We supply drive packages to a large machine builder, who renews our contract each year. He needs an AC servo motor for single machine axes, and we will build 8,000 a year.

1. It gives 4.1 N m continuously at 3,000 rpm (1.29 kW) in air of 40 °C, and 13.5 N m for short accelerations.
2. It runs on our drives: three-phase 400 V, 2.8 A continuous, 8.4 A peak. They have an input for a thermistor that trips the motor when its winding gets too hot.
3. The drives read a sine/cosine encoder with 1,024 periods a turn, and absolute position over 4,096 turns by RS-485, at 8 V.
4. It bolts to existing machines: pilot 80 j6, at most 3 mm high, and four M6 bolts on a circle of 100 mm. Shaft end 19 k6 x 40 mm, key 6 x 6 x 32 mm, M6 centre thread. Customers draw their hubs home against the shaft's shoulder.
5. The body fits a 95 mm square, labels and any coating excepted. Behind the mounting face it is at most 290 mm long. Connectors reach at most 155 mm above the underside. Mass is at most 6.5 kg.
6. The shaft end takes 600 N across its middle and 150 N along it, either way.
7. Cogging stays under 0.1 N m peak to peak, because axes also creep at low speed.
8. IP65 when mounted and plugged.
9. Our cables have M23 plugs, six ways for power and twelve for signals. A fitter must be able to send each cable out to the left or the right without opening the motor. The machine has its own holding brake.
10. The encoder can be changed without disturbing rotor or winding. Bearings and shaft seal are standard sizes that several suppliers stock.
11. In transit the shaft end is covered, and dirt is kept out of seal and connectors.

---

## What the brief loads

The shaft bearings are centred 21 and 193 mm behind the mounting face, and the side load acts 20 mm in front of it. The front bearing carries 600 × 213/172 = 743 N, the rear one 143 N.

Torque must come from 2.8 A, so each ampere has to give at least 1.46 N m at the shaft. The 95 mm square caps the stator's diameter. Length is freer.

## Choices that set the layout

| Choice | Taken | Alternative, and why it loses |
|---|---|---|
| Rotor | surface magnets, six poles | Cage rotor: draws its magnetising current from the same 2.8 A and adds heat inside |
| Stack length | 72 mm, to grow to 78 for the hot peak | 65 mm with the same winding: 2.7 × 72/65 = 3.0 A, over the drive's limit |
| Joining the body | short M4 screws at each end | Long tie bolts: undoing the rear also frees the front, which holds the rotor |
| Shaft location | front bearing fixed, rear one sliding on a spring | Both fixed: aluminium body and steel shaft grow 0.16 mm apart over 187 mm and 80 K |
| Encoder body | spring plate | Rigid mount: shaft run-out loads the encoder's bearings |

## Torque from 2.8 A

The stator is 85.16 mm outside and 48 in the bore, with 18 slots. Each phase has three coils of 84 turns of 0.65 mm wire, and each coil spans three slots, a full pole. The magnets are 3.5 mm thick at the crown, under 0.3 mm of glass band. The running gap is 0.5 mm.

With an estimated 0.98 T in the gap, cold, torque per ampere is 3 × 252 × 2 × 0.98 × 0.072 × 0.024 × 0.966/√2 = 1.75 N m. With the magnets at 110 °C it falls to about 1.59. Allowing 0.2 N m for losses, 4.3/1.59 = 2.7 A. At 3,000 rpm the cold winding generates 1.75/√3 × 314 = 317 V, below the drive's 400 V.

Peak torque takes about 7.9 A cold but 8.8 A hot, as warm magnets are weaker. The drive stops at 8.4 A.

## Smooth creeping

Eighteen slots and six poles cog 18 times a turn. Two magnet rows are staggered by half a slot, 10°, which opposes that. The magnets thin to 2.1 mm at their edges against the next order. The estimate left is 0.05 N m. One rotor sheet serves both rows: its drive tab lies 5° beside a pole, and the second row is turned over.

## Holding the stator in a hot housing

The stack is shrunk in with the housing at 170 °C. Across tolerances it is 0.08 to 0.21 mm oversize. A rise of 100 K opens aluminium over steel by 11e-6 × 85 × 100 = 0.09 mm, so the loosest pair could turn. A 4 mm tab on every sheet therefore sits in an extruded keyway. Peak torque puts 315 N on it, about 11 MPa over 72 × 0.4 mm of flank.

## Shaft, bearings and seal

Front is a 6204, rear a 6202, both C3 with FKM seals. The shaft's highest nominal bending stress is in the relief under the front bearing's rear edge: 24 N m on 19.4 mm diameter gives 33 MPa; even a notch factor of 4 makes 133, against C45's fatigue strength of about 250.

A wave washer behind the rear bearing pushes the shaft forward with 234 N as assembled. It must exceed 150 N, or a thrust from the machine lifts the shaft off its front shoulder.

The 20 x 35 x 7 lip seal is standard. The floor inside the pilot lies 2 mm behind the shaft's shoulder, so a hub under 69 mm across runs clear when drawn home.

## Pieces and how they are made

| Piece | Material | Process and what it asks |
|---|---|---|
| Front and rear castings | aluminium A380 | die cast with four side slides; draft, then turned seats |
| Cover | aluminium A380 | die cast to size, groove and holes cored |
| Housing | aluminium 6063-T6 | extruded, bored, tapped, powder coated; one constant section |
| Shaft | steel C45 | turned, milled, seal track hardened, ground; reliefs at shoulders |
| Laminations | electrical steel M400-50A, 0.5 mm | stamped and interlocked |
| Balancing plates | aluminium 6061-T6 | turned from bar |
| Slot liners, phase separators | PET, 0.25 mm, to become aramid paper | die cut, folded or rolled |
| Slot wedges | PET, 0.35 mm, to become aramid paper | channel profile cut to length |
| Lead grommet | silicone | moulded |
| Spring plate | stainless 301, 0.25 mm | stamped and formed |
| Connector caps / shaft sleeve | LDPE / TPE | injection moulded; drafted |
| Pilot guard, labels | PET | die cut; the guard's tongues also formed |

At 8,000 a year the castings justify their dies: ribs, bosses and the encoder's room come with the shot. The extrusion brings its screw channels and keyway without drilling.

Bought: bearings, lip seal, O-rings, circlips, wave washer, magnets, wire, thermistor, encoder, M23 receptacles, lead connectors and screws.

## Cables that leave left or right

Two M23 elbows stand one behind the other on the rear casting, 31.5 mm apart, so that their 15.5 mm tails pass. Each swivels about 221° before it meets its neighbour: the power elbow goes round by the front, the signal elbow by the rear.

Three phase leads and the thermistor pair end in sockets held by a grommet in the bulkhead, and the receptacles plug in there. Earth has its own M4 screw and a leading pin. Two power ways stay empty.

## Assembly and service

1. Line, wind, lace and impregnate the stator; shrink it into the housing.
2. Press the first balancing plate and both packs onto the shaft; glue the magnets. Add the second plate, band, balance, and press on the rear bearing.
3. Fit the front bearing and its bore circlip to the casting, press in the rotor, add the shaft circlip and seal. Guide the rotor into the stator with a jig, against the magnets' pull.
4. Put the wave washer into the rear casting. Pass the casting over the sockets, screw it down and push in the grommet.
5. Fit the receptacles, plugs, earth screw and encoder. Tie the leads, then close the cover.

To change the encoder, take off the cover's four screws, unplug it, and undo the draw screw and four foot screws. Rotor and winding stay put. The drive must then learn the pole angle again.

## Check against the brief

1. **Continuous torque in 40 °C air:** to be tested. Hot copper loses about 3 × 2.7² × 5 = 109 W, and the case may reach 110 to 125 °C, of which the still blank label must warn. PET is usually good for about 130 °C in long service, while the thermistor trips at 145 °C. If the winding runs hotter than 130 °C, the film must change. The trip allows that, so liners, separators and wedges must go from PET to class H aramid paper, and the thermistor's PET sleeve to a class H one.
2. **Peak torque on our drive:** to be tested cold, at an estimated 7.9 A. Missed hot: 8.8 A needed, 8.4 available. The stack must grow to 78 mm: 8.8 × 72/78 = 8.1 A, for 6 mm more length, about 0.3 kg, and 343 V cold at 3,000 rpm. That leaves 0.3 A to spare on an estimated field, so the hot peak is still to be tested, and up to 3,000 rpm, where the longer stack leaves less voltage to drive it: hot, 343 × 1.59/1.75 + √3 × 8.1 × 5 = 382 V before inductance. That must be worked out first, and the buyer asked up to what speed he needs the peak. The one thermistor sits on phase V, so it sees a stall overload in another phase late. Each phase needs its own, all three in series.
3. **Encoder signals:** met by the bought unit (1,024 periods, 4,096 turns, RS-485, 7 to 12 V). Such encoders are usually rated to about 115 °C, which the case may pass, so one rated higher must be found or heat kept from it, and its temperature tested.
4. **Mounting and shaft end:** sizes met, except that the pilot's turning tolerance reaches 0.002 mm below j6. Its lower limit must rise to -0.007 mm, which asks for closer turning. The hub's stop is not shown: outside the 19 mm seat, the shaft's shoulder has only 0.2 mm of flat face, which a bore's chamfer can miss. The shoulder must grow, which past 20 mm takes a larger front bearing and seal, and the buyer be asked for his hubs' chamfers. The pilot is 2.8 mm high.
5. **Size and mass:** length, height and mass met. The 95 mm square is missed by 1.5 mm under the connectors, where their pad stands proud. The pad must come down flush with the flat top, and the ribs under its screw holes reach 1.5 mm further in. The body is 257 mm long (280 with the capped signal elbow turned rearward), 140 mm high over the caps, 5.8 kg. The longer stack makes it 263 mm (286) and 6.1 kg, still inside.
6. **Shaft loads:** strength met. Thrust is to be tested, as the hot washer, with the bearings' play and widths counted, is estimated at 172 N, 155 at the statistical tolerance limit and about 130 with every length at its worst, against 150. The bearing's cup must be 0.3 mm shallower, which adds 39 N. With both loads constant at 3,000 rpm, the front bearing lasts only about 10,000 h (13 kN rating, 1.07 kN equivalent load), and rather less with that added push; whether it is enough is a question for the buyer.
7. **Cogging:** to be tested; estimate 0.05 N m.
8. **IP65:** to be tested. Every joint has a ring or seal.
9. **Cable exits:** met, both sides for each: 221° where 180° is needed.
10. **Service:** met, with bearings and seal of stock sizes.
11. **Transit:** shaft and connectors covered. The pilot guard holds only by sprung tongues and is to be tested.

One more weak spot: at the tightest shrink fit the housing's hoop stress could reach 70,000 × 0.21/85 = 170 MPa if the stack did not give, close to the yield of 6063-T6. It must be worked out with the stack's give and the notches of keyway and channels, and the fit eased if the housing yields.

I have yet to bring these changes into the model that follows. All must be in, and the open sums done, before I release it.

design.py (build123d, millimetres) builds the pieces and their assembly, and ends with product, the parts list, where each made piece names the folder of its shop programs. Its other words: bodies: what moves as one, the first standing still; joins: how the copies of a body hold; joints: a tree, each at 0 in the pose drawn; after: joints that move first; holds_by: the pair that keeps a setting, or hand, or load; loose: taken away before the rest moves; stops: copies that meet at the end of a range; cables: drawn only; order: each copy with the way it comes from, and how far; show: about six seconds of the product at work; stands: false if it is held, hung or bolted down; mounted: what a wall, door or bench holds; in_place: wound, tied or threaded where it sits; carries: the load of its use; yearly: how many are made in a year; spec: the ratings, loads, sizes and flows of such a product; drives: what moves each axis; tolerances: datums, sizes and fits that matter, by piece. Part 1 of 3:

FILE: design.py
"""Brushless AC servo motor, 95 mm frame: 4.1 N m at 3000 rpm, six poles, multiturn sin/cos encoder.

Pieces on the motor's axis are built along their own z, which points to the rear; their y points up.
"""
import math
from functools import cache

from build123d import *


# ---- Frame
FRAME = 95  # across flats
HALF = FRAME / 2  # also the height of the axis
BARREL_D = 93  # across the corners between the flats, and over the rear casting
FLAT, FLAT_LEAN = 62, 2  # width of each flat, and the lean of its flanks in degrees
CORNER_BLEND, EDGE_BLEND = 1.5, 0.5
FRONT_L, HOUSING_L, REAR_L, COVER_T = 47.5, 145, 60.5, 4
REAR_X = FRONT_L + HOUSING_L
COVER_X = REAR_X + REAR_L
BODY_SCREW_U, BODY_SCREW_V = 25.5, 42.5  # beside the middle of a flat, and out from the axis
DOWEL_AT = (19.5, -43.5)  # clocks each casting
DOWEL_D, DOWEL_L, DOWEL_OUT = 3, 8, 3  # ISO 2338 m6
REGISTER_D, SPIGOT_L, SPIGOT_PLAY = 88, 9, 0.07  # H7 in both ends of the housing
BODY_RING = (84, 2)  # bore and cord of the two body O-rings, stretched onto their grooves
RAMP_L, RAMP_ANGLE = 2.5, 20  # leads each of them into its register
GLAND_DEPTH, GLAND_W, GLAND_AT = 1.6, 2.8, 3.5  # O-ring groove, and its distance from the joint face
LEAD_IN = 0.5
M3, M4, M6 = 3, 4, 6
M3_CLEAR, M4_CLEAR = 3.4, 4.5
BODY_CLEAR, DOWEL_CLEAR = 4.8, 3.3  # ISO 273 coarse for the extruded screw channels; the spigot centres, the dowel only clocks
PITCH = {M3: 0.5, M4: 0.7, M6: 1}
UNDER_TAP = 2  # pitches of drilled hole under a blind thread
BODY_SCREW_L, COVER_SCREW_L, BASE_SCREW_L, PLATE_SCREW_L, EARTH_SCREW_L = 16, 8, 10, 6, 8

# ---- Die casting
STOCK = 0.6  # on machined faces
FACE_DRAFT, CORE_DRAFT, BOSS_DRAFT, STEEP_DRAFT = 2, 1.3, 2.5, 5
CAST_BLEND, ROOM_BLEND = 1.2, 2
SCREW_SEAT, SEAT_SINK = 8, 0.5  # flat seats for screw heads, sunk into a drafted face

# ---- Front casting: IEC 60072 flange FF100
FLANGE, FLANGE_T, FLANGE_CORNER = 90, 5.9, 1.5
PILOT_D, PILOT_H = 80, 2.8  # j6
PILOT_INSIDE, RECESS = 70, 2  # the floor in the pilot lies behind the shaft's shoulder, clear of a hub that is drawn home
BOLT_CIRCLE, BOLT_HOLE, BOLT_SEAT = 100, 7, 13  # for M6 bolts
NOTCH_W, NOTCH_FLARE = 5, 10  # the hex key passes through these to the body screws
NECK_D = 83
PAD_W, PAD_LEAN = 37, 6
COLLAR_T = 6
FRONT_ROOM_D, FRONT_WALL = 76.5, RECESS + 4.5
PAD_ROOM_D, PAD_ROOM_ARC = 81, 46  # the pads are cored out from inside
HUB_D, HUB_L = 56, 34
WELL, WELL_DEPTH = (41, 51), 7.5  # the hub is cored out round the lip seal
RIBS, RIB_T, RIB_TOP = 12, 2, 22
SEAL_X = RECESS + 1
SEAL_STOP_D, SEAL_STOP_T = 31, 2  # the shoulder behind the lip seal
FRONT_BEARING = (20, 47, 14, 28.6)  # 6204 C3: bore, outside, width, inner ring
FRONT_BEARING_X, FRONT_SHOULDER_D = 14, 41
FRONT_SEAT_GRIP = 0.02  # N6: the outer ring is pressed onto its shoulder

# ---- Housing
STATOR_BORE = 85  # H7
RAW_BORE, SHOULDER_L = 83, 4  # as extruded; a collar of it stays before the stack, as its shoulder
PORT_D, PORT_NECK, PORT_MOUTH = 3.3, 2, 4  # screw channel: core of M4, its slit, and the groove over it
PORT_LIP, PORT_FLARE = 2.2, 1  # from the channel's middle to the end of the slit, and on to the full groove
PORT_THREAD = 13

# ---- Rear casting and cover
PLATE_T = 5.5
GROOVE_U, GROOVE_V, GROOVE_END, GROOVE_BLEND = 20.5, 37.5, 53, 2  # grooves for screw heads: flank, floor, rear end
DECK_W, DECK_TOP = 30, 49  # the raised pad of the connectors
REAR_SPIGOT_INSIDE, BULKHEAD_T = 80, 4
REAR_BEARING = (15, 35, 11, 21.4)  # 6202
REAR_BEARING_Z, REAR_SEAT_PLAY = -5, 0.01  # from the joint face; the outer ring slides in H6
CUP_D, CUP_FLOOR, CUP_HOLE = 43, 3, 27
WINDOW = (25, 37, 78, 138)  # the sockets of the stator's leads pass it: two radii and two angles
GROMMET_GRIP, GROMMET_RIM, GROMMET_RIM_T = 0.5, 1.6, 1.5  # how far body and rim stand over the window, and the rim's height
SOCKET_SQUEEZE = 0.2  # a side, by the grommet's holes
POST_X, POST_Y, POST_D, POST_TOP, POST_THREAD = 31, 7, 7, 22, 7  # two posts for each foot of the encoder's spring plate
EARTH_AT, EARTH_D, EARTH_TOP, EARTH_THREAD, EARTH_TURN = (21, 22), 8.5, 14, 8.5, 135
REAR_ROOM_D, BAY_WALL = 85, 3.5
DECK_RIB_Y, DECK_RIB_D = 44.2, 5.5  # ribs that keep the connectors' threads blind
COVER_SCREW_R, COVER_SCREW_ANGLE, COVER_BOSS_D, COVER_THREAD = 37.5, 30, 6.5, 7
BACKING_R = 39.8  # ribs behind the two lower grooves
COVER_WALL, COVER_INSIDE = 2.5, 62
COVER_SINK, COVER_SINK_D = 2.2, 6.5
LIP_H, LIP_ARC, COVER_PLAY = 2.5, 30, 0.4  # three lips centre the cover
COVER_PEG_AT, COVER_PEG_D = (20, 40), 4  # it lands on the rim if the cover is the wrong way round
COVER_CORD, COVER_GLAND_DEPTH, COVER_GLAND_W = 1.5, 1.15, 2.1  # the cover's O-ring and its cast groove
COVER_GLAND_AT, COVER_GLAND_BEND = 2.2, 4.5  # the groove's middle from the outline, and its corners
LEAD_HOLE, BASE_THREAD = 16, 5.3  # under each connector

# ---- Connectors: M23 x 1 angled swivel receptacles; the mouth points to -y
POWER_X, SIGNAL_X = 206.5, 238  # the tails of the elbows pass each other
DECK_Z = HALF + DECK_TOP
BASE, BASE_T, BASE_CORNER, BASE_HOLES = 28, 5.5, 3, 22.6
BASE_COLLAR_D, BASE_H = 25, 9
BASE_PAD, BASE_SEAT_D = 1.2, 7  # the flange rises between the seats of its screws
BASE_RING = (23, 1.5)  # O-ring under the base
SWIVEL_D, SWIVEL_PLAY, SWIVEL_RIM, SWIVEL_RIM_H = 20, 0.06, 21.2, 2
SWIVEL_RING, SWIVEL_RING_Z = (18.4, 1), 7
FRICTION_T, FRICTION_H, FRICTION_GRIP = 0.6, 2.5, 0.2  # the elastic sleeve in the swivel
ELBOW_NECK_D, ELBOW_D, ELBOW_Z = 24, 26.5, 28.5
ELBOW_TOP, ELBOW_BACK = 12.4, 15.5  # the flat above the barrel's axis, and the tail behind the swivel's
ELBOW_TAIL_R = 13
ELBOW_SHOULDER, ELBOW_MOUTH = 21, 40  # from the swivel's axis
FLUTES, FLUTE_D, FLUTE_DEPTH, FLUTE_FROM = (-30, -10, 10, 30, 50), 4, 0.4, 1
ELBOW_SCREW_Y, ELBOW_SCREW = 12, (2, 4.4, 6)  # its place; shank, head and length
ELBOW_BOSS_Y, ELBOW_BOSS_D, ELBOW_PIP_D = 2, 8, 3
PANEL_FROM, PANEL_JOG, PANEL_ANGLES, PANEL_STEP = 5, 3, (66, 57), 0.35  # the spine widens to a panel: where, over what length, and its edge behind and before
NOSE_D, NOSE_BORE, NOSE_KEY = 23, 19.6, 1.5  # M23 x 1 with a polarising key
INSERT_D, INSERT_BACK, INSERT_L, INSERT_GRIP, INSERT_PROUD = 18, 10, 20, 0.04, 2
POWER_PIN, SIGNAL_PIN = (2, 3.2), (1, 2)  # pin and crimp barrel
BARREL_FROM, BARREL_TO = 5, 16  # each crimp barrel lies deep in a chamber of the insert
CONTACT_CATCH = 0.15  # the lip that each crimp contact snaps past
PIN_OUT, EARTH_PIN_OUT = 7, 9  # the earth pin makes first and breaks last
EARTH_SPRING_W, EARTH_SPRING_T, EARTH_SPRING_GRIP = 2, 0.3, 0.2  # it bonds the earth pin to the shell
POWER_WAYS_R, SIGNAL_WAYS_R = 5.5, (6.4, 2.3)
POWER_USED, SIGNAL_USED = 3, 11  # ways that hold a pin, beside the earth
SWIVEL_NEAR, SWIVEL_FAR = 12.8, 208.1  # degrees until one elbow meets the other

# ---- Shipping pieces and labels; the labels are left blank
CAP_D, CAP_L, CAP_TOP = 26, 20, 1.5
CAP_BORE, CAP_GRIP = 23.2, 22.6  # at the bottom, and over the ribs that grip the M23 thread
CAP_GRIPS, CAP_GRIP_W, CAP_GRIP_L = 6, 1.2, 10
CAP_RIM_D, CAP_RIM_L = 28.5, 5
CAP_RIBS, CAP_RIB_PITCH, CAP_RIB_W = 19, 15, 1.6
CAP_LUG_ANGLE, CAP_LUG_D, CAP_EYE_D = 60, 30, 1.2
CAP_DISH_D, CAP_DISH = 12, 0.3
CAP_ARC = (7, 10.5, -95, 75)  # a second dish runs half round the first: two radii and two angles
CAP_TURNS = (-25, -5)
PLASTIC_DRAFT = 0.6
SLEEVE_X, SLEEVE_L, SLEEVE_WALL, SLEEVE_HUMP = -43.5, 39.5, 1.1, 3  # the hollow's bottom and depth; the hump's start
SLEEVE_GRIP = 18.6  # at the bottom
GUARD_D, GUARD_T = 78, 0.25
TONGUES, TONGUE_ROOT, TONGUE_SLIT = 8, 24, 1
KEY_TONGUE, PLAIN_TONGUE = (12, 6, 70.5), (10, 9, 64.5)  # width, radius and angle of the curl, its tip 0.2 into the sleeve; its flanks run parallel
TONGUE_FREE = 40  # the tongues are formed only so far, and the sleeve springs them the rest of the way
TONGUE_FORMS = [KEY_TONGUE] + [PLAIN_TONGUE] * (TONGUES - 1)
LABEL_T, LABEL_CORNER = 0.15, 2.5
RATING_LABEL, RATING_AT = (71, 31), (83.5, 7.8)
CODE_LABEL, CODE_AT = (51, 27), (151.5, 5.8)
WARNING_LABEL, WARNING_AT = (65, 34), (81.5, 3.5)

# ---- Shaft: IEC 60072 end 19 k6 x 40, key DIN 6885 A 6 x 6 x 32, centre thread M6
END_D, END_L, END_CHAMFER, END_THREAD = 19, 40, 1, 17
KEY_B, KEY_H, KEY_L, KEY_SUNK, KEY_CHAMFER = 6, 6, 32, 3.5, 0.3
KEYWAY_W = KEY_B - 0.02  # P9
KEY_X, KEY_FLOOR = -END_L / 2, END_D / 2 - KEY_SUNK
SHAFT_TURN = 32  # the key's angle from the top
K5 = 0.008  # oversize of the ground seats
BODY_D, CORE_SEAT_D, CORE_GRIP, TAIL_D = 28, 24, 0.04, 20
RELIEF_W, RELIEF_DEPTH = 2, 0.3  # at ground shoulders
SPLINE_W, SPLINE_DEPTH = 4, 1.8  # the keyway that drives the rotor laminations
SHAFT_OVER = 1  # behind the rear bearing
CONE_D, CONE_L, CONE_TAPER, CONE_THREAD = 9.25, 9, 3, 8  # the encoder's seat: taper 1:3 over a thread M4

# ---- Stator: 18 slots, three coils a phase, each of 84 turns of 0.65 mm over three slots; copper fills 42% of a slot
SHEET, SHEETS = 0.5, 144
STACK_X, STACK_L = 84, SHEET * SHEETS
LOCKS, LOCK_D, LOCK_H, LOCK_GRIP = 6, 2, 0.25, 0.02  # half-sheared pegs lock each sheet into the last; a pierced sheet starts each pack
STATOR_LOCK_R = 39.5
SHRINK_FIT = 0.16  # the stack is so much larger than its seat, and goes in with the housing at 170 C
STATOR_TAB_W, STATOR_TAB_R, STATOR_TAB_ANGLE = 4, 43.2, 250  # a tab on each sheet's rim keys the stack in the hot housing
STATOR_TAB_PLAY = 0.3  # in its keyway, which is extruded and ends 0.5 inside the O-rings' registers
STATOR_INSIDE = 48
SLOTS, SLOT_ZERO = 18, 30  # and the angle of the first
SLOT_PITCH = 360 / SLOTS
TOOTH_W, SLOT_MOUTH, SLOT_TOP, SLOT_FLOOR = 4.6, 2, 25.2, 37
TIP_BLEND = 0.3
FILM, FILM_OVER = 0.25, 3  # slot liner and phase separator; so far they stand out of the stack and past the end turns
SEPARATOR_GAP, SEPARATOR_OPEN = 2, 160  # degrees that a rolled strip stays open, and where: the middle tier is empty there
WEDGE_T, WEDGE_BEND, WEDGE_LEG = 0.35, 0.4, 3.8  # a channel, whose legs lap those of the liner by 3
COIL_SPAN, COIL_WIDE = 3 * SLOT_PITCH, 18.5  # degrees
TIER_R, TIER_T = 25.9, (4.9, 4.3, 3.7)  # the end turns lie in three tiers, phase W innermost; each gives a coil side the same room
TIER_FROM, TIER_TOP, TIER_BLEND = 11, 23, 6  # above the stack
SEPARATOR_FROM, SEPARATOR_TOP = TIER_FROM - FILM_OVER, TIER_TOP + FILM_OVER
LINK_D = 2  # the sleeved link from coil to coil
LACING_W, LACING_T, LACING_FROM = 1.5, 0.3, 4
RESIN_T, RESIN_D = 0.3, 80  # the impregnating resin, where it lies on the faces of the stack
PTC_L, PTC_ANGLE = 9, 57.1
SPLICE_D, SPLICE_L, SPLICE_ANGLE = 3.6, 9, 220

# ---- Rotor
POLES = 6
CORE_D, MAGNET_T, MAGNET_ARC, GLUE_LINE = 39.4, 3.5, 53, 0.03
MAGNET_EDGE = 2.1  # the magnets thin toward their edges, against the cogging of 36 a turn
MAGNET_PLAY = 0.4  # each is so much shorter than its pack
STAGGER = SLOT_PITCH / 2
CORE_RIB_H, CORE_RIB_W = 0.7, 2.2  # ribs that place the magnets
ROTOR_LOCK_R = 15.8
TAB_PLAY, TAB_H = 0.1, 1.5
BAND_T = 0.3  # over the magnets' crowns, once it is turned round
DISC_D, DISC_T, DISC_GRIP = 46, 4, 0.07  # balancing plates
DISC_BORE = CORE_SEAT_D + CORE_GRIP - DISC_GRIP

# ---- Encoder and its spring plate
SPRING_T, SPRING_BEND, SPRING_Z = 0.25, 1.5, 13.5  # the ring's place is from the joint face
SPRING_RING, SPRING_LEG_W, SPRING_ARM_W = (15, 20), 22, 14
SPRING_ARM_Y, SPRING_ARM_L, SPRING_SCREW_X, SPRING_SCREW_Z = 22, 18, 3.5, 14.5  # the two arms on the encoder: inner face, length, and their screws
SPRING_LEG_X, SPRING_FOOT_X = 25, 35.5  # the two legs on the posts: inner face, and the end of the foot
ENCODER_D, ENCODER_L, ENCODER_WAIST, ENCODER_NOSE, ENCODER_RIM = 50, 38, 40, 7, 11
ENCODER_EAR_R, ENCODER_EAR_D, ENCODER_PAD_L = 14, 8, 7
ENCODER_SHAFT_D, ENCODER_SCREW_L, ENCODER_SCREW_IN = 10, 50, 6.5  # the draw screw, and the thread that it takes
ENCODER_Z = 16
ENCODER_X = REAR_X + ENCODER_Z
SOCKET, SOCKET_Z, SOCKET_TOP = (9, 5), 21, 25  # the 2 x 4 plug: section, place and the socket's rim
PLUG_H, PLUG_IN, PLUG_PITCH, PLUG_GRIP = 7, 4, 2, 0.04

# ---- Plugs between the stator's leads and those of the receptacles
PHASE_PLUG = {"ways": 3, "pitch": 4.2, "section": (12.6, 5), "socket": 20, "plug": 16, "in": 9, "pin": 1.2, "barrel": 2.2, "angle": 120}
PTC_PLUG = {"ways": 2, "pitch": 2.5, "section": (5.5, 3.5), "socket": 14, "plug": 11, "in": 6, "pin": 0.6, "barrel": 1.4, "angle": 90}
LEAD_R = 30.8  # of both sockets, in the grommet
SOCKET_WALL, SOCKET_COLLAR, SOCKET_COLLAR_T = 1, 0.5, 1  # the grommet sits between two collars
CONTACT_DEEP, CONTACT_BACK = 3, 1.5  # so far inside its housing a contact takes its wire, and ends before the mating face
LEAD_BEND = 5.5  # of the phase leads, up into their tie

# ---- Standard parts
BALL_SHARE, RACE_PLAY = 0.3, 0.03  # a ball's diameter as a share of outside less bore
SEAL_OD, SEAL_W, SEAL_GRIP = 35, 7, 0.2  # DIN 3760 AS 20 x 35 x 7, and the oversize of its rubber jacket
WAVE_OD, WAVE_ID, WAVE_T, WAVE_HIGH = 34.6, 28, 1.2, 2.2
BORE_CLIP_T, BORE_CLIP_LUG, BORE_CLIP_B, BORE_CLIP_HOLE, BORE_CLIP_GAP = 1.75, 6.4, 4.4, 2.5, 7.3  # DIN 472 47
BORE_CLIP_GROOVE, BORE_CLIP_SLOT = 49.5, 1.85
SHAFT_CLIP_T, SHAFT_CLIP_LUG, SHAFT_CLIP_B, SHAFT_CLIP_HOLE, SHAFT_CLIP_WIDE, SHAFT_CLIP_GAP = 1.2, 4, 2.6, 2, 4, 3.6  # DIN 471 20
SHAFT_CLIP_GROOVE, SHAFT_CLIP_SLOT = 19, 1.3
LUG_HOLE, LUG_B, LUG_T, LUG_F, LUG_BARREL, LUG_BARREL_L = 4.3, 8, 0.75, 7, 3.3, 4.8
PAN_HEAD = {M3: (5.6, 2.4), M4: (8, 3.1)}  # ISO 7045
CAP_HEAD, CAP_KEY = 7, 3  # ISO 4762 M4
BUTTON_HEAD, BUTTON_H, BUTTON_KEY = 5.7, 1.65, 2  # ISO 7380 M3
SEAL_WASHER = (3.2, 6, 0.5)  # under the cover's screws
LOCK_OD, LOCK_B, LOCK_T = 7.6, 1.5, 0.9  # DIN 127 B M4
TIE_W, TIE_T, TIE_HEAD = 2.5, 1, (5, 3.6, 4.7)
BUNDLE_D, BUNDLE_Z = 4.2, DECK_Z - 7.5  # the tied leads under each connector
PHASE_WIRE, TAIL_WIRE, SIGNAL_WIRE = 1.7, 1.2, 0.9  # over the insulation

# ---- Limits under and over the sizes as drawn
STATOR_RIM_LIMITS, ROTOR_BORE_LIMITS = (-0.047, 0.047), (-0.03, 0.03)  # as stamped
END_LIMITS, FRONT_JOURNAL_LIMITS, REAR_JOURNAL_LIMITS = (-0.006, 0.007), (-0.006, 0.003), (-0.007, 0.001)  # 19 k6, 20 k5, 15 k5
PILOT_LIMITS, FRONT_SEAT_LIMITS, REAR_SEAT_LIMITS = (-0.009, 0.012), (-0.01, 0.008), (-0.01, 0.006)  # 80 j6 and 47 N6, each with 0.002 more under for turning; 35 H6
PRELOAD_LIMIT = 0.05  # each way, on the four lengths that set the wave washer's height


def tan(degrees):
    return math.tan(math.radians(degrees))


def polar(r, degrees):
    return r * math.cos(math.radians(degrees)), r * math.sin(math.radians(degrees))


def eightfold(u, v):
    """A point beside the upper flat, mirrored and turned to all four sides."""
    return [(a * p, b * q) for p, q in ((u, v), (v, u)) for a in (1, -1) for b in (1, -1)]


# ---- Places that follow from the sizes
BODY_SCREWS = eightfold(BODY_SCREW_U, BODY_SCREW_V)
REAR_SCREWS = [(x, y) for x, y in BODY_SCREWS if y < BODY_SCREW_V]  # none under the flat top
MOUNTING_HOLES = [polar(BOLT_CIRCLE / 2, 45 + 90 * k) for k in range(4)]
COVER_ANGLES = [a + b for a in (0, 180) for b in (COVER_SCREW_ANGLE, -COVER_SCREW_ANGLE)]
COVER_SCREWS = [polar(COVER_SCREW_R, a) for a in COVER_ANGLES]
POSTS = [(a * POST_X, b * POST_Y) for a in (1, -1) for b in (1, -1)]
ARM_SCREWS = [Rot(0, 0, turn) * Location((side * SPRING_SCREW_X, SPRING_ARM_Y, SPRING_SCREW_Z), (-90, 0, 0)) for turn in (0, 180) for side in (1, -1)]  # on the spring plate
BASE_SCREWS = [(a * BASE_HOLES / 2, b * BASE_HOLES / 2) for a in (1, -1) for b in (1, -1)]
CONNECTOR_XS = (POWER_X, SIGNAL_X)
DECK_SCREWS = [(v, x - REAR_X + u) for x in CONNECTOR_XS for u, v in BASE_SCREWS]  # x and z of the rear casting
EARTH_WAY_ANGLE = 30
POWER_WAYS = [polar(POWER_WAYS_R, a) for a in (150, 210, 330, EARTH_WAY_ANGLE, 90, 270)]  # U, V, W, earth; two empty for a brake
SIGNAL_WAYS = [polar(SIGNAL_WAYS_R[0], 90 + 40 * k) for k in range(9)] + [polar(SIGNAL_WAYS_R[1], 30 + 120 * k) for k in range(3)]
FRONT_BEARING_END = FRONT_BEARING_X + FRONT_BEARING[2]
REAR_BEARING_X = REAR_X + REAR_BEARING_Z
CUP_DEPTH = REAR_BEARING_Z + REAR_BEARING[2] + WAVE_HIGH
SHAFT_END = REAR_BEARING_X + REAR_BEARING[2] + SHAFT_OVER
ENCODER_SCREW_X = SHAFT_END - CONE_L - ENCODER_SCREW_IN + ENCODER_SCREW_L
CORE_FROM, CORE_TO = STACK_X - DISC_T, STACK_X + STACK_L + DISC_T
TONGUE_APEX = TONGUE_SLIT / 2 / math.sin(math.pi / TONGUES)
PHASES = {"U": (2, 0), "V": (1, 2), "W": (0, 4)}  # tier and first slot
STATOR_LOCKS = [polar(STATOR_LOCK_R, SLOT_ZERO + SLOT_PITCH / 2 + 360 * k / LOCKS) for k in range(LOCKS)]  # behind teeth
ROTOR_LOCKS = [polar(ROTOR_LOCK_R, 90 + STAGGER / 2 + 360 * k / LOCKS) for k in range(LOCKS)]  # under the poles
MAGNET_L = STACK_L / 2 - MAGNET_PLAY
FRONT_SEAT = FRONT_BEARING[1] - FRONT_SEAT_GRIP


# ---- Sketch helpers
def turned(points):
    """A section in the XZ plane from (radius, z) corners; a third number rounds that corner."""
    with BuildSketch() as section:
        with BuildLine():
            Polyline(*[p[:2] for p in points], close=True)
        make_face()
        for r, z, blend in (p for p in points if len(p) == 3):
            fillet(section.vertices().sort_by_distance((r, z, 0))[0], blend)
    return section.sketch.moved(Location(Plane.XZ))


def lifted(sketch, z):
    return sketch.moved(Pos(0, 0, z))


def bar(width, top, lean):
    """Corners of a bar from the axis up to top, of that width there, with leaning flanks."""
    root = width / 2 + top * tan(lean)
    return [(root, 0), (width / 2, top), (-width / 2, top), (-root, 0)]


def arc_slot(inner, outer, start, stop, blend):
    with BuildSketch() as slot:
        with BuildLine():
            CenterArc((0, 0), outer, start, stop - start)
            CenterArc((0, 0), inner, start, stop - start)
            Line(polar(inner, start), polar(outer, start))
            Line(polar(inner, stop), polar(outer, stop))
        make_face()
        if blend:
            fillet(slot.vertices(), blend)
    return slot.sketch


def blind_thread(size, depth):
    """A tapped hole from z = 0 down, with the drill's run-on and its point of 140 degrees."""
    core, floor = (size - PITCH[size]) / 2, depth + UNDER_TAP * PITCH[size]
    with BuildPart() as hole:
        revolve(turned([(0, 0), (size / 2, 0), (size / 2, -depth), (core, -depth), (core, -floor), (0, -floor - core * tan(20))]), Axis.Z)
    return hole.part


def blind_hole(d, depth):
    with BuildPart() as hole:
        revolve(turned([(0, 0), (d / 2, 0), (d / 2, -depth), (0, -depth - d / 2 * tan(20))]), Axis.Z)
    return hole.part


def tube(inside, outside, length, chamfers=0):
    with BuildPart() as ring:
        with BuildSketch():
            Circle(outside / 2)
            Circle(inside / 2, mode=Mode.SUBTRACT)
        extrude(amount=length)
        if chamfers:
            chamfer(ring.edges().filter_by(GeomType.CIRCLE), chamfers)
    return ring.part


@cache
def frame_section():
    """Four flats on a circle: the outline that housing and castings share."""
    with BuildSketch() as section:
        Circle(BARREL_D / 2)
        with PolarLocations(0, 4):
            Polygon(*bar(FLAT, HALF, FLAT_LEAN), align=None)
        corners = [section.vertices().sort_by_distance((x, y, 0))[0] for x, y in eightfold(FLAT / 2, HALF)]
        fillet(corners, EDGE_BLEND)
        fillet([v for v in section.vertices() if max(abs(v.X), abs(v.Y)) < HALF - 5], CORNER_BLEND)
    return section.sketch


@cache
def barrel_section():
    """The round of the rear casting with its flat top."""
    with BuildSketch() as section:
        Circle(BARREL_D / 2)
        Polygon(*bar(FLAT, HALF, FLAT_LEAN), align=None)
        fillet([v for v in section.vertices() if 1 < v.Y < HALF - 1], CORNER_BLEND)
        fillet([v for v in section.vertices() if v.Y > HALF - 0.1], EDGE_BLEND)
    return section.sketch


def screw_seats():
    """Flat seats of the body screws, each open toward the slide that forms it."""
    with BuildSketch() as seats:
        with PolarLocations(0, 4), Locations((BODY_SCREW_U, BODY_SCREW_V + SCREW_SEAT), (-BODY_SCREW_U, BODY_SCREW_V + SCREW_SEAT)):
            SlotCenterToCenter(2 * SCREW_SEAT, SCREW_SEAT, rotation=90)
    return seats.sketch


def spigot_as_cast(d, high, way, face):
    """A spigot of that finished size, which stands from z = face toward way (1 or -1)."""
    tip = d / 2 + STOCK
    root, foot = tip + high * tan(BOSS_DRAFT), face + way * STOCK
    return turned([(0, face), (root + CAST_BLEND, face), (root + CAST_BLEND, foot), (root, foot, CAST_BLEND), (tip, foot + way * high), (0, foot + way * high)])


def spigot_cut(way, face):
    """What the lathe takes off a joint face and its spigot, with the O-ring's groove."""
    r, root = (REGISTER_D - SPIGOT_PLAY) / 2, REGISTER_D / 2 - GLAND_DEPTH
    outline = [(FRAME, 0), (r, 0), (r, GLAND_AT), (root, GLAND_AT), (root, GLAND_AT + GLAND_W), (r, GLAND_AT + GLAND_W),
               (r, SPIGOT_L - LEAD_IN), (r - LEAD_IN, SPIGOT_L), (0, SPIGOT_L), (0, SPIGOT_L + 2), (FRAME, SPIGOT_L + 2)]
    return turned([(x, face + way * z) for x, z in outline])


def boss(at, d, top, root, tail=0):
    """A drafted boss, d across at its top; a tail ties it outward to the wall."""
    with BuildPart() as post:
        for z, grow in ((top, 0), (root, 2 * abs(top - root) * tan(CORE_DRAFT))):
            with BuildSketch(Plane.XY.offset(z)):
                with Locations(Location(at, math.degrees(math.atan2(at[1], at[0])))):
                    if tail:
                        with Locations((tail / 2, 0)):
                            SlotCenterToCenter(tail, d + grow)
                    else:
                        Circle((d + grow) / 2)
        loft()
    return post.part


# ---- Castings and housing
@cache
def front_as_cast():
    neck, collar = NECK_D / 2, FRONT_L - COLLAR_T
    flange_root, collar_root, fall = FLANGE_T + SEAT_SINK, collar - SEAT_SINK, (FRAME - neck) * tan(FACE_DRAFT)
    nose, end = -PILOT_H - STOCK, FRONT_L + SPIGOT_L + STOCK
    seat, shoulder, stop = (FRONT_BEARING[1] - STOCK) / 2, FRONT_BEARING_X + STOCK, SEAL_X + SEAL_W
    seal, stop_r = (SEAL_OD - STOCK) / 2, (SEAL_STOP_D - STOCK) / 2
    well_in, well_out, lean = WELL[0] / 2, WELL[1] / 2, WELL_DEPTH * tan(STEEP_DRAFT)
    with BuildSketch() as notch:
        with Locations(Location((0, BODY_SCREW_V + NOTCH_W), 180)):
            Polygon(*bar(NOTCH_W - 0.8, 1.5 * NOTCH_W, NOTCH_FLARE), align=None)
        fillet(notch.vertices().group_by(Axis.Y)[0], NOTCH_W / 2 - 0.1)
    with BuildPart() as rib:
        with BuildSketch(Plane.YZ.offset(HUB_D / 2 - 1)):
            with Locations((0, 1)):
                Polygon(*bar(RIB_T, RIB_TOP - 1, BOSS_DRAFT), align=None)
        extrude(amount=(PAD_ROOM_D - HUB_D) / 2 + 1)
    with BuildPart() as casting:
        with BuildSketch(Plane.XY.offset(-STOCK)) as flange:
            Rectangle(FLANGE, FLANGE)
            chamfer(flange.vertices(), FLANGE_CORNER)
            with PolarLocations(0, 4), Locations((BODY_SCREW_U, 0), (-BODY_SCREW_U, 0)):
                add(notch.sketch, mode=Mode.SUBTRACT)
        extrude(amount=STOCK + FRONT_L / 2)
        extrude(lifted(frame_section(), FRONT_L / 2), amount=FRONT_L / 2 + STOCK)
        revolve(turned([(neck, flange_root, CAST_BLEND), (FRAME, flange_root - fall), (FRAME, collar_root + fall), (neck, collar_root, CAST_BLEND)]),
                Axis.Z, mode=Mode.SUBTRACT)
        extrude(lifted(screw_seats(), collar), amount=-2, mode=Mode.SUBTRACT)
        with BuildSketch(Plane.XY.offset(FLANGE_T)):  # flat seats for the mounting bolts
            with PolarLocations(BOLT_CIRCLE / 2 + BOLT_SEAT / math.sqrt(2), 4, start_angle=45):
                RectangleRounded(2 * BOLT_SEAT, 2 * BOLT_SEAT, BOLT_SEAT / 2, rotation=45)
        extrude(amount=2, mode=Mode.SUBTRACT)
        with BuildSketch(Plane.XY.offset(FLANGE_T / 2)) as pads:
            Circle(neck)
            with PolarLocations(0, 4):
                Polygon(*bar(PAD_W, FLANGE / 2, PAD_LEAN), align=None)
            fillet(pads.vertices(), CAST_BLEND)
        extrude(amount=collar + (COLLAR_T - FLANGE_T) / 2)
        revolve(spigot_as_cast(REGISTER_D, SPIGOT_L, 1, FRONT_L), Axis.Z)
        revolve(spigot_as_cast(PILOT_D, PILOT_H, -1, 0), Axis.Z)
        # the recess and the well in the pilot, the stepped bore of the hub, and the room round the hub
        revolve(turned([(0, nose), (PILOT_INSIDE / 2, nose), (PILOT_INSIDE / 2 - 0.5, RECESS, CAST_BLEND), (well_out, RECESS, CAST_BLEND),
                        (well_out - lean, RECESS + WELL_DEPTH, CAST_BLEND), (well_in + lean, RECESS + WELL_DEPTH, CAST_BLEND), (well_in, RECESS, CAST_BLEND),
                        (seal, RECESS), (seal - 0.5, stop - STOCK), (stop_r - 0.3, stop - STOCK),
                        (stop_r, stop + SEAL_STOP_T), (FRONT_SHOULDER_D / 2 - 0.3, stop + SEAL_STOP_T, CAST_BLEND), (FRONT_SHOULDER_D / 2, shoulder),
                        (seat - (HUB_L - shoulder) * tan(BOSS_DRAFT), shoulder), (seat, HUB_L), (HUB_D / 2, HUB_L, CAST_BLEND),
                        (HUB_D / 2 + (HUB_L - FRONT_WALL) * tan(FACE_DRAFT), FRONT_WALL, ROOM_BLEND),
                        (FRONT_ROOM_D / 2 - (end - FRONT_WALL) * tan(CORE_DRAFT), FRONT_WALL, ROOM_BLEND), (FRONT_ROOM_D / 2, end), (0, end)]), Axis.Z, mode=Mode.SUBTRACT)
        with BuildSketch(Plane.XY.offset(end)), PolarLocations(0, 4):
            add(arc_slot(HUB_D / 2 + ROOM_BLEND, PAD_ROOM_D / 2, -PAD_ROOM_ARC / 2, PAD_ROOM_ARC / 2, 1.5 * ROOM_BLEND))
        extrude(amount=FRONT_WALL - end, taper=CORE_DRAFT, mode=Mode.SUBTRACT)
        with PolarLocations(0, RIBS, start_angle=180 / RIBS):
            add(rib.part)
    return casting.part


@cache
def make_front_casting():
    pilot, seal, stop, seat = PILOT_D / 2, SEAL_OD / 2, SEAL_X + SEAL_W, FRONT_SEAT / 2
    groove, groove_end = BORE_CLIP_GROOVE / 2, FRONT_BEARING_END + BORE_CLIP_SLOT
    with BuildPart() as casting:
        add(front_as_cast())
        revolve(spigot_cut(1, FRONT_L), Axis.Z, mode=Mode.SUBTRACT)
        revolve(turned([(FRAME, 0), (pilot, 0), (pilot, LEAD_IN - PILOT_H), (pilot - LEAD_IN, -PILOT_H), (0, -PILOT_H), (0, -PILOT_H - 2), (FRAME, -PILOT_H - 2)]),
                Axis.Z, mode=Mode.SUBTRACT)
        # seats of lip seal, bearing and circlip
        revolve(turned([(0, RECESS), (seal + LEAD_IN, RECESS), (seal, RECESS + 2 * LEAD_IN), (seal, stop), (SEAL_STOP_D / 2, stop), (SEAL_STOP_D / 2, FRONT_BEARING_X), (seat, FRONT_BEARING_X),
                        (seat, FRONT_BEARING_END), (groove, FRONT_BEARING_END), (groove, groove_end), (seat, groove_end), (seat, HUB_L - LEAD_IN), (seat + LEAD_IN, HUB_L),
                        (0, HUB_L)]), Axis.Z, mode=Mode.SUBTRACT)
        with Locations(*MOUNTING_HOLES):
            Cylinder(BOLT_HOLE / 2, 2 * FLANGE_T + 2, mode=Mode.SUBTRACT)
        with Locations(Plane.XY.offset(FRONT_L)):
            with Locations(*BODY_SCREWS):
                Cylinder(BODY_CLEAR / 2, 2 * COLLAR_T + 2, mode=Mode.SUBTRACT)
            with Locations(DOWEL_AT):
                add(blind_hole(DOWEL_CLEAR, DOWEL_OUT + LEAD_IN), mode=Mode.SUBTRACT)
    return casting.part


@cache
def housing_section():
    """The extrusion: a round bore with the stator's keyway, and eight open screw channels."""
    with BuildSketch() as channel:
        Circle(PORT_D / 2)
        side = [(PORT_NECK / 2, 0), (PORT_NECK / 2, PORT_LIP), (PORT_MOUTH / 2, PORT_LIP + PORT_FLARE), (PORT_MOUTH / 2, 2 * PORT_MOUTH)]
        Polygon(*side, *[(-x, y) for x, y in side[::-1]], align=None)
    with BuildSketch() as section:
        add(frame_section())
        Circle(RAW_BORE / 2, mode=Mode.SUBTRACT)
        with PolarLocations(STATOR_TAB_R + STATOR_TAB_PLAY, 1, start_angle=STATOR_TAB_ANGLE):
            RectangleRounded(STATOR_TAB_W, STATOR_TAB_W + STATOR_TAB_PLAY, EDGE_BLEND, align=(Align.MAX, Align.CENTER), mode=Mode.SUBTRACT)
        with PolarLocations(0, 4), Locations((BODY_SCREW_U, BODY_SCREW_V), (-BODY_SCREW_U, BODY_SCREW_V)):
            add(channel.sketch, mode=Mode.SUBTRACT)
    return section.sketch


def housing_bore(depth):
    """Radius and depth of the corners that are bored from one end: the O-ring's ramp, the register, and the way on to the collar."""
    register, seat, floor = REGISTER_D / 2, STATOR_BORE / 2, SPIGOT_L + 1
    return [(register + RAMP_L * tan(RAMP_ANGLE), 0), (register, RAMP_L), (register, floor), (seat + LEAD_IN, floor), (seat, floor + 2 * LEAD_IN), (seat, depth), (RAW_BORE / 2 - LEAD_IN, depth)]


@cache
def make_housing():
    front, rear = housing_bore(STACK_X - FRONT_L - SHOULDER_L), housing_bore(REAR_X - STACK_X)
    with BuildPart() as housing:
        extrude(housing_section(), amount=HOUSING_L)
        revolve(turned([(0, 0), *front, *[(r, HOUSING_L - depth) for r, depth in rear[::-1]], (0, HOUSING_L)]), Axis.Z, mode=Mode.SUBTRACT)
        for z, flip, screws in ((0, 180, BODY_SCREWS), (HOUSING_L, 0, REAR_SCREWS)):
            with Locations(*[Location((x, y, z), (flip, 0, 0)) for x, y in screws]):
                Cylinder(M4 / 2, 2 * PORT_THREAD, mode=Mode.SUBTRACT)
            with Locations(Location((*DOWEL_AT, z), (flip, 0, 0))):
                add(blind_hole(DOWEL_D, DOWEL_L - DOWEL_OUT + 1), mode=Mode.SUBTRACT)
    return housing.part


@cache
def bay_section():
    """The encoder's room reaches up into the corners of the flat top."""
    with BuildSketch() as bay:
        with Locations((0, HALF - BAY_WALL)):
            RectangleRounded(FLAT - 2 * BAY_WALL, HALF - CUP_D / 2 - 2 * BAY_WALL, 1.5 * ROOM_BLEND, align=(Align.CENTER, Align.MAX))
    return bay.sketch


@cache
def rear_room():
    """The room behind the bulkhead, with its bosses and ribs."""
    end, floor, r = REAR_L + STOCK, BULKHEAD_T / 2, REAR_ROOM_D / 2
    with BuildPart() as room:
        revolve(turned([(0, CUP_DEPTH + CUP_FLOOR), (CUP_D / 2 - 0.5, CUP_DEPTH + CUP_FLOOR, ROOM_BLEND), (CUP_D / 2, BULKHEAD_T, CAST_BLEND),
                        (r - (end - BULKHEAD_T) * tan(CORE_DRAFT), BULKHEAD_T, ROOM_BLEND), (r, end), (0, end)]), Axis.Z)
        extrude(lifted(bay_section(), end), amount=BULKHEAD_T - end, taper=CORE_DRAFT)
        add([boss(at, COVER_BOSS_D, end, floor, tail=COVER_BOSS_D) for at in COVER_SCREWS], mode=Mode.SUBTRACT)
        add([boss(polar(BACKING_R + COVER_BOSS_D, 270 + side * COVER_SCREW_ANGLE), 2 * COVER_BOSS_D, end, floor) for side in (1, -1)], mode=Mode.SUBTRACT)
        add([boss((side * BASE_HOLES / 2, DECK_RIB_Y), DECK_RIB_D, end, floor) for side in (1, -1)], mode=Mode.SUBTRACT)
        add([boss(at, POST_D, POST_TOP + STOCK, floor) for at in POSTS], mode=Mode.SUBTRACT)
        add(boss(EARTH_AT, EARTH_D, EARTH_TOP + STOCK, floor), mode=Mode.SUBTRACT)
    return room.part


@cache
def rear_as_cast():
    nose, end = -SPIGOT_L - STOCK, REAR_L + STOCK
    seat = (REAR_BEARING[1] - STOCK) / 2
    root, fall = PLATE_T + SEAT_SINK, (FRAME - GROOVE_V) * tan(FACE_DRAFT)
    with BuildPart() as groove:  # open toward +y
        with BuildSketch(Plane.XZ.offset(-GROOVE_V)):
            with Locations((GROOVE_U, GROOVE_END)):
                Rectangle(HALF, 2 * REAR_L, align=(Align.MIN, Align.MAX))
        extrude(amount=-HALF / 2, taper=-STEEP_DRAFT)
        fillet(groove.edges().filter_by(lambda e: e.center().Z > -REAR_L and e.center().Y < GROOVE_V + HALF / 2 - 1), GROOVE_BLEND)
        mirror(about=Plane.YZ)
    with BuildPart() as plate:
        extrude(lifted(frame_section(), -STOCK), amount=root + STOCK)
        revolve(turned([(GROOVE_V, root), (FRAME, root - fall), (FRAME, root + 1), (GROOVE_V, root + 1)]), Axis.Z, mode=Mode.SUBTRACT)
        extrude(lifted(screw_seats(), PLATE_T), amount=1, mode=Mode.SUBTRACT)
    with BuildPart() as rooms:  # before and behind the bulkhead, with the bearing cup
        revolve(turned([(0, nose), (REAR_SPIGOT_INSIDE / 2, nose), (REAR_SPIGOT_INSIDE / 2 - 0.5, 0, CAST_BLEND), (CUP_D / 2 + 0.5, 0, CAST_BLEND),
                        (CUP_D / 2, nose + 0.1), (seat, nose + 0.1), (seat - 0.7, CUP_DEPTH - STOCK), (CUP_HOLE / 2, CUP_DEPTH - STOCK),
                        (CUP_HOLE / 2 + 0.4, CUP_DEPTH + CUP_FLOOR), (0, CUP_DEPTH + CUP_FLOOR)]), Axis.Z)
        add(rear_room())
        extrude(arc_slot(*WINDOW, ROOM_BLEND), amount=BULKHEAD_T + 1, dir=(0, 0, 1), taper=-STEEP_DRAFT)
        for x in CONNECTOR_XS:
            with Locations(Location((0, DECK_TOP + 1, x - REAR_X), (90, 0, 0))):
                Cone(LEAD_HOLE / 2 + 0.5, LEAD_HOLE / 2 - 0.5, DECK_TOP - WINDOW[1], align=(Align.CENTER, Align.CENTER, Align.MIN))
    with BuildPart() as casting:
        extrude(lifted(barrel_section(), -STOCK), amount=end + STOCK)
        with PolarLocations(0, 3, start_angle=90, angular_range=270):
            add(groove.part, mode=Mode.SUBTRACT)
        add(plate.part)
        with BuildSketch(Plane.XY.offset(-STOCK)):
            Polygon(*bar(DECK_W, DECK_TOP + STOCK / 2, STEEP_DRAFT), align=None)
        extrude(amount=end + STOCK)
        revolve(spigot_as_cast(REGISTER_D, SPIGOT_L, -1, 0), Axis.Z)
        add(rooms.part, mode=Mode.SUBTRACT)
    return casting.part


@cache
def make_rear_casting():
    seat = (REAR_BEARING[1] + REAR_SEAT_PLAY) / 2
    with BuildPart() as casting:
        add(rear_as_cast())
        revolve(spigot_cut(-1, 0), Axis.Z, mode=Mode.SUBTRACT)
        revolve(turned([(0, -SPIGOT_L), (seat + LEAD_IN, -SPIGOT_L), (seat, LEAD_IN - SPIGOT_L), (seat, CUP_DEPTH), (0, CUP_DEPTH)]), Axis.Z, mode=Mode.SUBTRACT)
        split(bisect_by=Plane.XY.offset(REAR_L), keep=Keep.BOTTOM)
        with Locations((0, DECK_TOP + 1, REAR_L / 2)):
            Box(FLAT, 2, 2 * REAR_L, mode=Mode.SUBTRACT)
        with Locations(*[Location((x, DECK_TOP, z), (-90, 0, 0)) for x, z in DECK_SCREWS]):
            add(blind_thread(M3, BASE_THREAD), mode=Mode.SUBTRACT)
        with Locations(*REAR_SCREWS):
            Cylinder(BODY_CLEAR / 2, 2 * PLATE_T + 2, mode=Mode.SUBTRACT)
        with Locations(Location((*DOWEL_AT, 0), (180, 0, 0))):
            add(blind_hole(DOWEL_CLEAR, DOWEL_OUT + LEAD_IN), mode=Mode.SUBTRACT)
        with Locations(*[(x, y, REAR_L) for x, y in COVER_SCREWS]):
            add(blind_thread(M3, COVER_THREAD), mode=Mode.SUBTRACT)
        for spots, top, size, depth in ((POSTS, POST_TOP, M3, POST_THREAD), ([EARTH_AT], EARTH_TOP, M4, EARTH_THREAD)):
            with Locations(*[(x, y, top) for x, y in spots]):
                Cylinder(EARTH_D / 2 + 0.5, 1, align=(Align.CENTER, Align.CENTER, Align.MIN), mode=Mode.SUBTRACT)
                add(blind_thread(size, depth), mode=Mode.SUBTRACT)
    return casting.part


def cover_gland(grow=0):
    """What the middle line of the cover's O-ring encloses, or a line so far outside it."""
    inset = COVER_GLAND_AT - grow
    with BuildSketch() as inside:
        Circle(BARREL_D / 2 - inset)
        Polygon(*bar(FLAT - 2 * inset, HALF - inset, FLAT_LEAN), align=None)
        fillet([v for v in inside.vertices() if 1 < v.Y < HALF - inset - 1], COVER_GLAND_BEND - grow)
        fillet(inside.vertices().group_by(Axis.Y)[-1], COVER_GLAND_BEND + grow)
    return inside.sketch


@cache
def make_cover():
    """z = 0 is the face that bears on the rear casting."""
    floor, lip = COVER_T - COVER_WALL, (REAR_ROOM_D - COVER_PLAY) / 2
    with BuildPart() as groove:
        extrude(cover_gland(COVER_GLAND_W / 2), amount=COVER_GLAND_DEPTH, taper=FACE_DRAFT)
        extrude(cover_gland(-COVER_GLAND_W / 2), amount=COVER_GLAND_DEPTH, taper=-FACE_DRAFT, mode=Mode.SUBTRACT)
    with BuildPart() as cover:
        extrude(barrel_section(), amount=COVER_T, taper=FACE_DRAFT)
        revolve(turned([(0, 0), (COVER_INSIDE / 2 + floor, 0), (COVER_INSIDE / 2, floor, CAST_BLEND), (0, floor)]), Axis.Z, mode=Mode.SUBTRACT)
        add(groove.part, mode=Mode.SUBTRACT)
        with BuildSketch(), PolarLocations(0, 3, start_angle=180, angular_range=270):
            add(arc_slot(lip - COVER_WALL, lip, -LIP_ARC / 2, LIP_ARC / 2, 1))
        extrude(amount=-LIP_H, taper=STEEP_DRAFT)
        with BuildSketch(), Locations(COVER_PEG_AT):
            Circle(COVER_PEG_D / 2)
        extrude(amount=-LIP_H, taper=STEEP_DRAFT)
        with Locations(*[(x, y, COVER_T) for x, y in COVER_SCREWS]):
            CounterBoreHole(M3_CLEAR / 2, COVER_SINK_D / 2, COVER_SINK)
    return cover.part


def make_cover_ring():
    """The O-ring as it lies in the groove."""
    line = cover_gland().face().outer_wire()
    with BuildPart() as ring:
        with BuildSketch(Plane(line @ 0, z_dir=line % 0)):
            Circle(COVER_CORD / 2)
        sweep(path=line)
    return ring.part


def window_section(grow):
    inner, outer, start, stop = WINDOW
    wider = math.degrees(2 * grow / (inner + outer))
    return arc_slot(inner - grow, outer + grow, start - wider, stop + wider, ROOM_BLEND + grow)


@cache
def make_grommet():
    """Goes in from the rear, over both sockets: it holds them and shuts the window. z = 0 is the bulkhead's front face."""
    with BuildPart() as grommet:
        extrude(window_section(GROMMET_GRIP), amount=BULKHEAD_T, dir=(0, 0, 1), taper=-STEEP_DRAFT)
        extrude(lifted(window_section(GROMMET_RIM), BULKHEAD_T), amount=GROMMET_RIM_T, dir=(0, 0, 1), taper=STEEP_DRAFT)
        with BuildSketch():
            for plug in (PHASE_PLUG, PTC_PLUG):
                with Locations(plug_place(plug)):
                    add(socket_section(plug, -SOCKET_SQUEEZE))
        extrude(amount=BULKHEAD_T + GROMMET_RIM_T, mode=Mode.SUBTRACT)
    return grommet.part


# ---- Rotor
def shaft_outline():
    """Radius and z of the finished shaft's corners, from the front end to the rear."""
    end, front, rear = ((d + K5) / 2 for d in (END_D, FRONT_BEARING[0], REAR_BEARING[0]))
    body, core, tail, clip = BODY_D / 2, (CORE_SEAT_D + CORE_GRIP) / 2, TAIL_D / 2, FRONT_BEARING_X - SHAFT_CLIP_SLOT

    def relief(r, shoulder, way):
        return [(r, shoulder - way * RELIEF_W), (r - RELIEF_DEPTH, shoulder - way * RELIEF_W), (r - RELIEF_DEPTH, shoulder)][::way]

    return [(end - END_CHAMFER, -END_L), (end, END_CHAMFER - END_L), *relief(end, 0, 1), (front - 0.3, 0), (front, 1),
            (front, clip), (SHAFT_CLIP_GROOVE / 2, clip), (SHAFT_CLIP_GROOVE / 2, FRONT_BEARING_X), (front, FRONT_BEARING_X),
            *relief(front, FRONT_BEARING_END, 1), (body - LEAD_IN, FRONT_BEARING_END), (body, FRONT_BEARING_END + LEAD_IN),
            (body, CORE_FROM - LEAD_IN), (body - LEAD_IN, CORE_FROM), *relief(core, CORE_FROM, -1), (core, CORE_TO + 1), (core - LEAD_IN, CORE_TO + 2),
            (tail, CORE_TO + 2 + core - LEAD_IN - tail), (tail, REAR_BEARING_X - LEAD_IN / 2), (tail - LEAD_IN / 2, REAR_BEARING_X),
            *relief(rear, REAR_BEARING_X, -1), (rear, SHAFT_END - 2 * LEAD_IN), (rear - LEAD_IN, SHAFT_END)]


def cone_radius(depth):
    """Of the encoder's taper, so deep in the shaft."""
    return (CONE_D - depth / CONE_TAPER) / 2

@cache
def make_shaft():
    spline_from, spline_to = STACK_X - SPLINE_W / 2, CORE_TO + 2 * SPLINE_W
    with BuildPart() as shaft:
        revolve(turned([(0, -END_L), *shaft_outline(), (0, SHAFT_END)]), Axis.Z)
        with BuildSketch(Plane.XZ.offset(-KEY_FLOOR)):
            with Locations((0, KEY_X)):
                SlotOverall(KEY_L, KEYWAY_W, rotation=90)
        extrude(amount=-KEY_H, mode=Mode.SUBTRACT)
        with BuildSketch(Plane.XZ.offset(SPLINE_DEPTH - CORE_SEAT_D / 2)):
            with Locations((0, (spline_from + spline_to) / 2)):
                SlotOverall(spline_to - spline_from, SPLINE_W, rotation=90)
        extrude(amount=-KEY_H, mode=Mode.SUBTRACT)
        with Locations(Location((0, 0, -END_L), (180, 0, 0))):
            add(blind_thread(M6, END_THREAD), mode=Mode.SUBTRACT)
        revolve(turned([(0, -END_L), (M6 / 2 + LEAD_IN, -END_L), (0, (M6 / 2 + LEAD_IN) * tan(60) - END_L)]), Axis.Z, mode=Mode.SUBTRACT)
        revolve(turned([(0, SHAFT_END), (cone_radius(0), SHAFT_END), (cone_radius(CONE_L), SHAFT_END - CONE_L), (0, SHAFT_END - CONE_L)]), Axis.Z, mode=Mode.SUBTRACT)
        with Locations((0, 0, SHAFT_END - CONE_L)):
            add(blind_thread(M4, CONE_THREAD), mode=Mode.SUBTRACT)
        revolve(turned([(0, SHAFT_END), (CONE_D / 2 + LEAD_IN, SHAFT_END), (0, SHAFT_END - (CONE_D / 2 + LEAD_IN) * tan(60))]), Axis.Z, mode=Mode.SUBTRACT)
    return shaft.part


@cache
def rotor_sheet():
    """The tab lies half the stagger beside a pole, so the second row is the same sheet turned over."""
    with BuildSketch() as sheet:
        Circle(CORE_D / 2)
        with PolarLocations(CORE_D / 2, POLES, start_angle=90 + STAGGER / 2 + 180 / POLES):
            RectangleRounded(2 * CORE_RIB_H, CORE_RIB_W, TIP_BLEND)
        Circle(CORE_SEAT_D / 2, mode=Mode.SUBTRACT)
        with Locations((0, CORE_SEAT_D / 2)):
            RectangleRounded(SPLINE_W - TAB_PLAY, 2 * TAB_H, TIP_BLEND)
    return sheet.sketch


def lamination(section, locks, end):
    """A sheet with a peg below and a pit above at each lock; the end sheet of a pack is pierced there."""
    with BuildPart() as sheet:
        extrude(section, amount=SHEET)
        with Locations(*[(x, y, SHEET) for x, y in locks]):
            Cylinder(LOCK_D / 2, SHEET if end else LOCK_H, align=(Align.CENTER, Align.CENTER, Align.MAX), mode=Mode.SUBTRACT)
        if not end:
            with Locations(*locks):
                Cylinder((LOCK_D + LOCK_GRIP) / 2, LOCK_H, align=(Align.CENTER, Align.CENTER, Align.MAX))
    return sheet.part


def make_rotor_lamination():
    return lamination(rotor_sheet(), ROTOR_LOCKS, end=False)


def make_rotor_end_lamination():
    return lamination(rotor_sheet(), ROTOR_LOCKS, end=True)


def make_balancing_plate():
    return tube(DISC_BORE, DISC_D, DISC_T, LEAD_IN)


def crown():
    """A magnet's outer face: how far its centre lies from the axis, and its radius."""
    top, (x, y) = CORE_D / 2 + MAGNET_T, polar(CORE_D / 2 + MAGNET_EDGE, 90 - MAGNET_ARC / 2)
    centre = (top**2 - x**2 - y**2) / (2 * (top - y))
    return centre, top - centre


def make_magnet():
    centre, radius = crown()
    with BuildPart() as magnet:
        with BuildSketch() as section:
            add(arc_slot(CORE_D / 2 + GLUE_LINE, CORE_D, 90 - MAGNET_ARC / 2, 90 + MAGNET_ARC / 2, 0))
            with Locations((0, centre)):
                Circle(radius, mode=Mode.INTERSECT)
            fillet(section.vertices(), TIP_BLEND)
        extrude(amount=MAGNET_L)
    return magnet.part


def make_band():
    """The tape runs from crown to crown of each row, and is turned round after baking."""
    centre, radius = crown()
    with BuildPart() as band:
        Cylinder(CORE_D / 2 + MAGNET_T + BAND_T, STACK_L, align=(Align.CENTER, Align.CENTER, Align.MIN))
        for row in (0, 1):
            with BuildSketch(Plane.XY.offset(row * STACK_L / 2)) as room:
                RegularPolygon(centre * math.cos(math.pi / POLES) + radius, POLES, major_radius=False, rotation=90 + (0.5 - row) * STAGGER)
                fillet(room.vertices(), radius)
            extrude(amount=STACK_L / 2, mode=Mode.SUBTRACT)
    return band.part


# ---- Stator
def slot_flank(y, inset=0):
    """A point on the flank of the slot about +y, between parallel teeth; inset draws it so far inside."""
    half = math.radians(SLOT_PITCH / 2)
    return y * math.tan(half) - (TOOTH_W / 2 + inset) / math.cos(half), y


def slot_round(inset=0):
    """The radius of a slot's round floor, and the point where it meets the flank."""
    middle = (SLOT_FLOOR + TOOTH_W / 2) / (1 + math.sin(math.radians(SLOT_PITCH / 2)))
    radius = SLOT_FLOOR - middle - inset
    x, y = polar(radius, -SLOT_PITCH / 2)
    return radius, (x, middle + y)


def slot_section(top, inset=0):
    tip, (x, y) = slot_flank(top, inset), slot_round(inset)[1]
    with BuildSketch() as slot:
        with BuildLine():
            Polyline((-x, y), (-tip[0], top), tip, (x, y))
            ThreePointArc((x, y), (0, SLOT_FLOOR - inset), (-x, y))
        make_face()
    return slot.sketch


@cache
def slot_punch():
    with BuildSketch() as slot:
        add(slot_section(SLOT_TOP))
        fillet(slot.vertices().group_by(Axis.Y)[0], TIP_BLEND)
        with Locations((0, STATOR_INSIDE / 2)):
            Rectangle(SLOT_MOUTH, 2 * SLOT_MOUTH)
    return slot.sketch


@cache
def stator_sheet():
    with BuildSketch() as sheet:
        Circle((STATOR_BORE + SHRINK_FIT) / 2)
        with PolarLocations(STATOR_TAB_R, 1, start_angle=STATOR_TAB_ANGLE):
            RectangleRounded(STATOR_TAB_W, STATOR_TAB_W, TIP_BLEND, align=(Align.MAX, Align.CENTER))
        Circle(STATOR_INSIDE / 2, mode=Mode.SUBTRACT)
        with PolarLocations(0, SLOTS, start_angle=SLOT_ZERO - 90):
            add(slot_punch(), mode=Mode.SUBTRACT)
    return sheet.sketch


def make_stator_lamination():
    return lamination(stator_sheet(), STATOR_LOCKS, end=False)


def make_stator_end_lamination():
    return lamination(stator_sheet(), STATOR_LOCKS, end=True)


def liner_top():
    """Where a liner's legs end: on the round under the tooth tips."""
    return SLOT_TOP + TIP_BLEND


@cache
def make_slot_liner():
    with BuildPart() as liner:
        with BuildSketch(Plane.XY.offset(-FILM_OVER)):
            add(slot_section(liner_top()))
            add(slot_section(SLOT_TOP, FILM), mode=Mode.SUBTRACT)
        extrude(amount=STACK_L + 2 * FILM_OVER)
    return liner.part


def wedge_section(inset):
    """What the wedge's outer face encloses, or a face so far inside it."""
    base, tip = slot_flank(SLOT_TOP + inset, FILM + inset), slot_flank(SLOT_TOP + WEDGE_LEG, FILM + inset)
    with BuildSketch() as section:
        Polygon((-base[0], base[1]), base, tip, (-tip[0], tip[1]), align=None)
        fillet(section.vertices().group_by(Axis.Y)[0], WEDGE_BEND + WEDGE_T - inset)
    return section.sketch


@cache
def make_slot_wedge():
    """A channel that bears on the tooth tips, its legs inside the liner's."""
    with BuildPart() as wedge:
        with BuildSketch(Plane.XY.offset(-FILM_OVER)):
            add(wedge_section(0))
            add(wedge_section(WEDGE_T), mode=Mode.SUBTRACT)
        extrude(amount=STACK_L + 2 * FILM_OVER)
    return wedge.part


def tier_radii(tier):
    inner = TIER_R + sum(TIER_T[:tier]) + tier * FILM
    return inner, inner + TIER_T[tier]
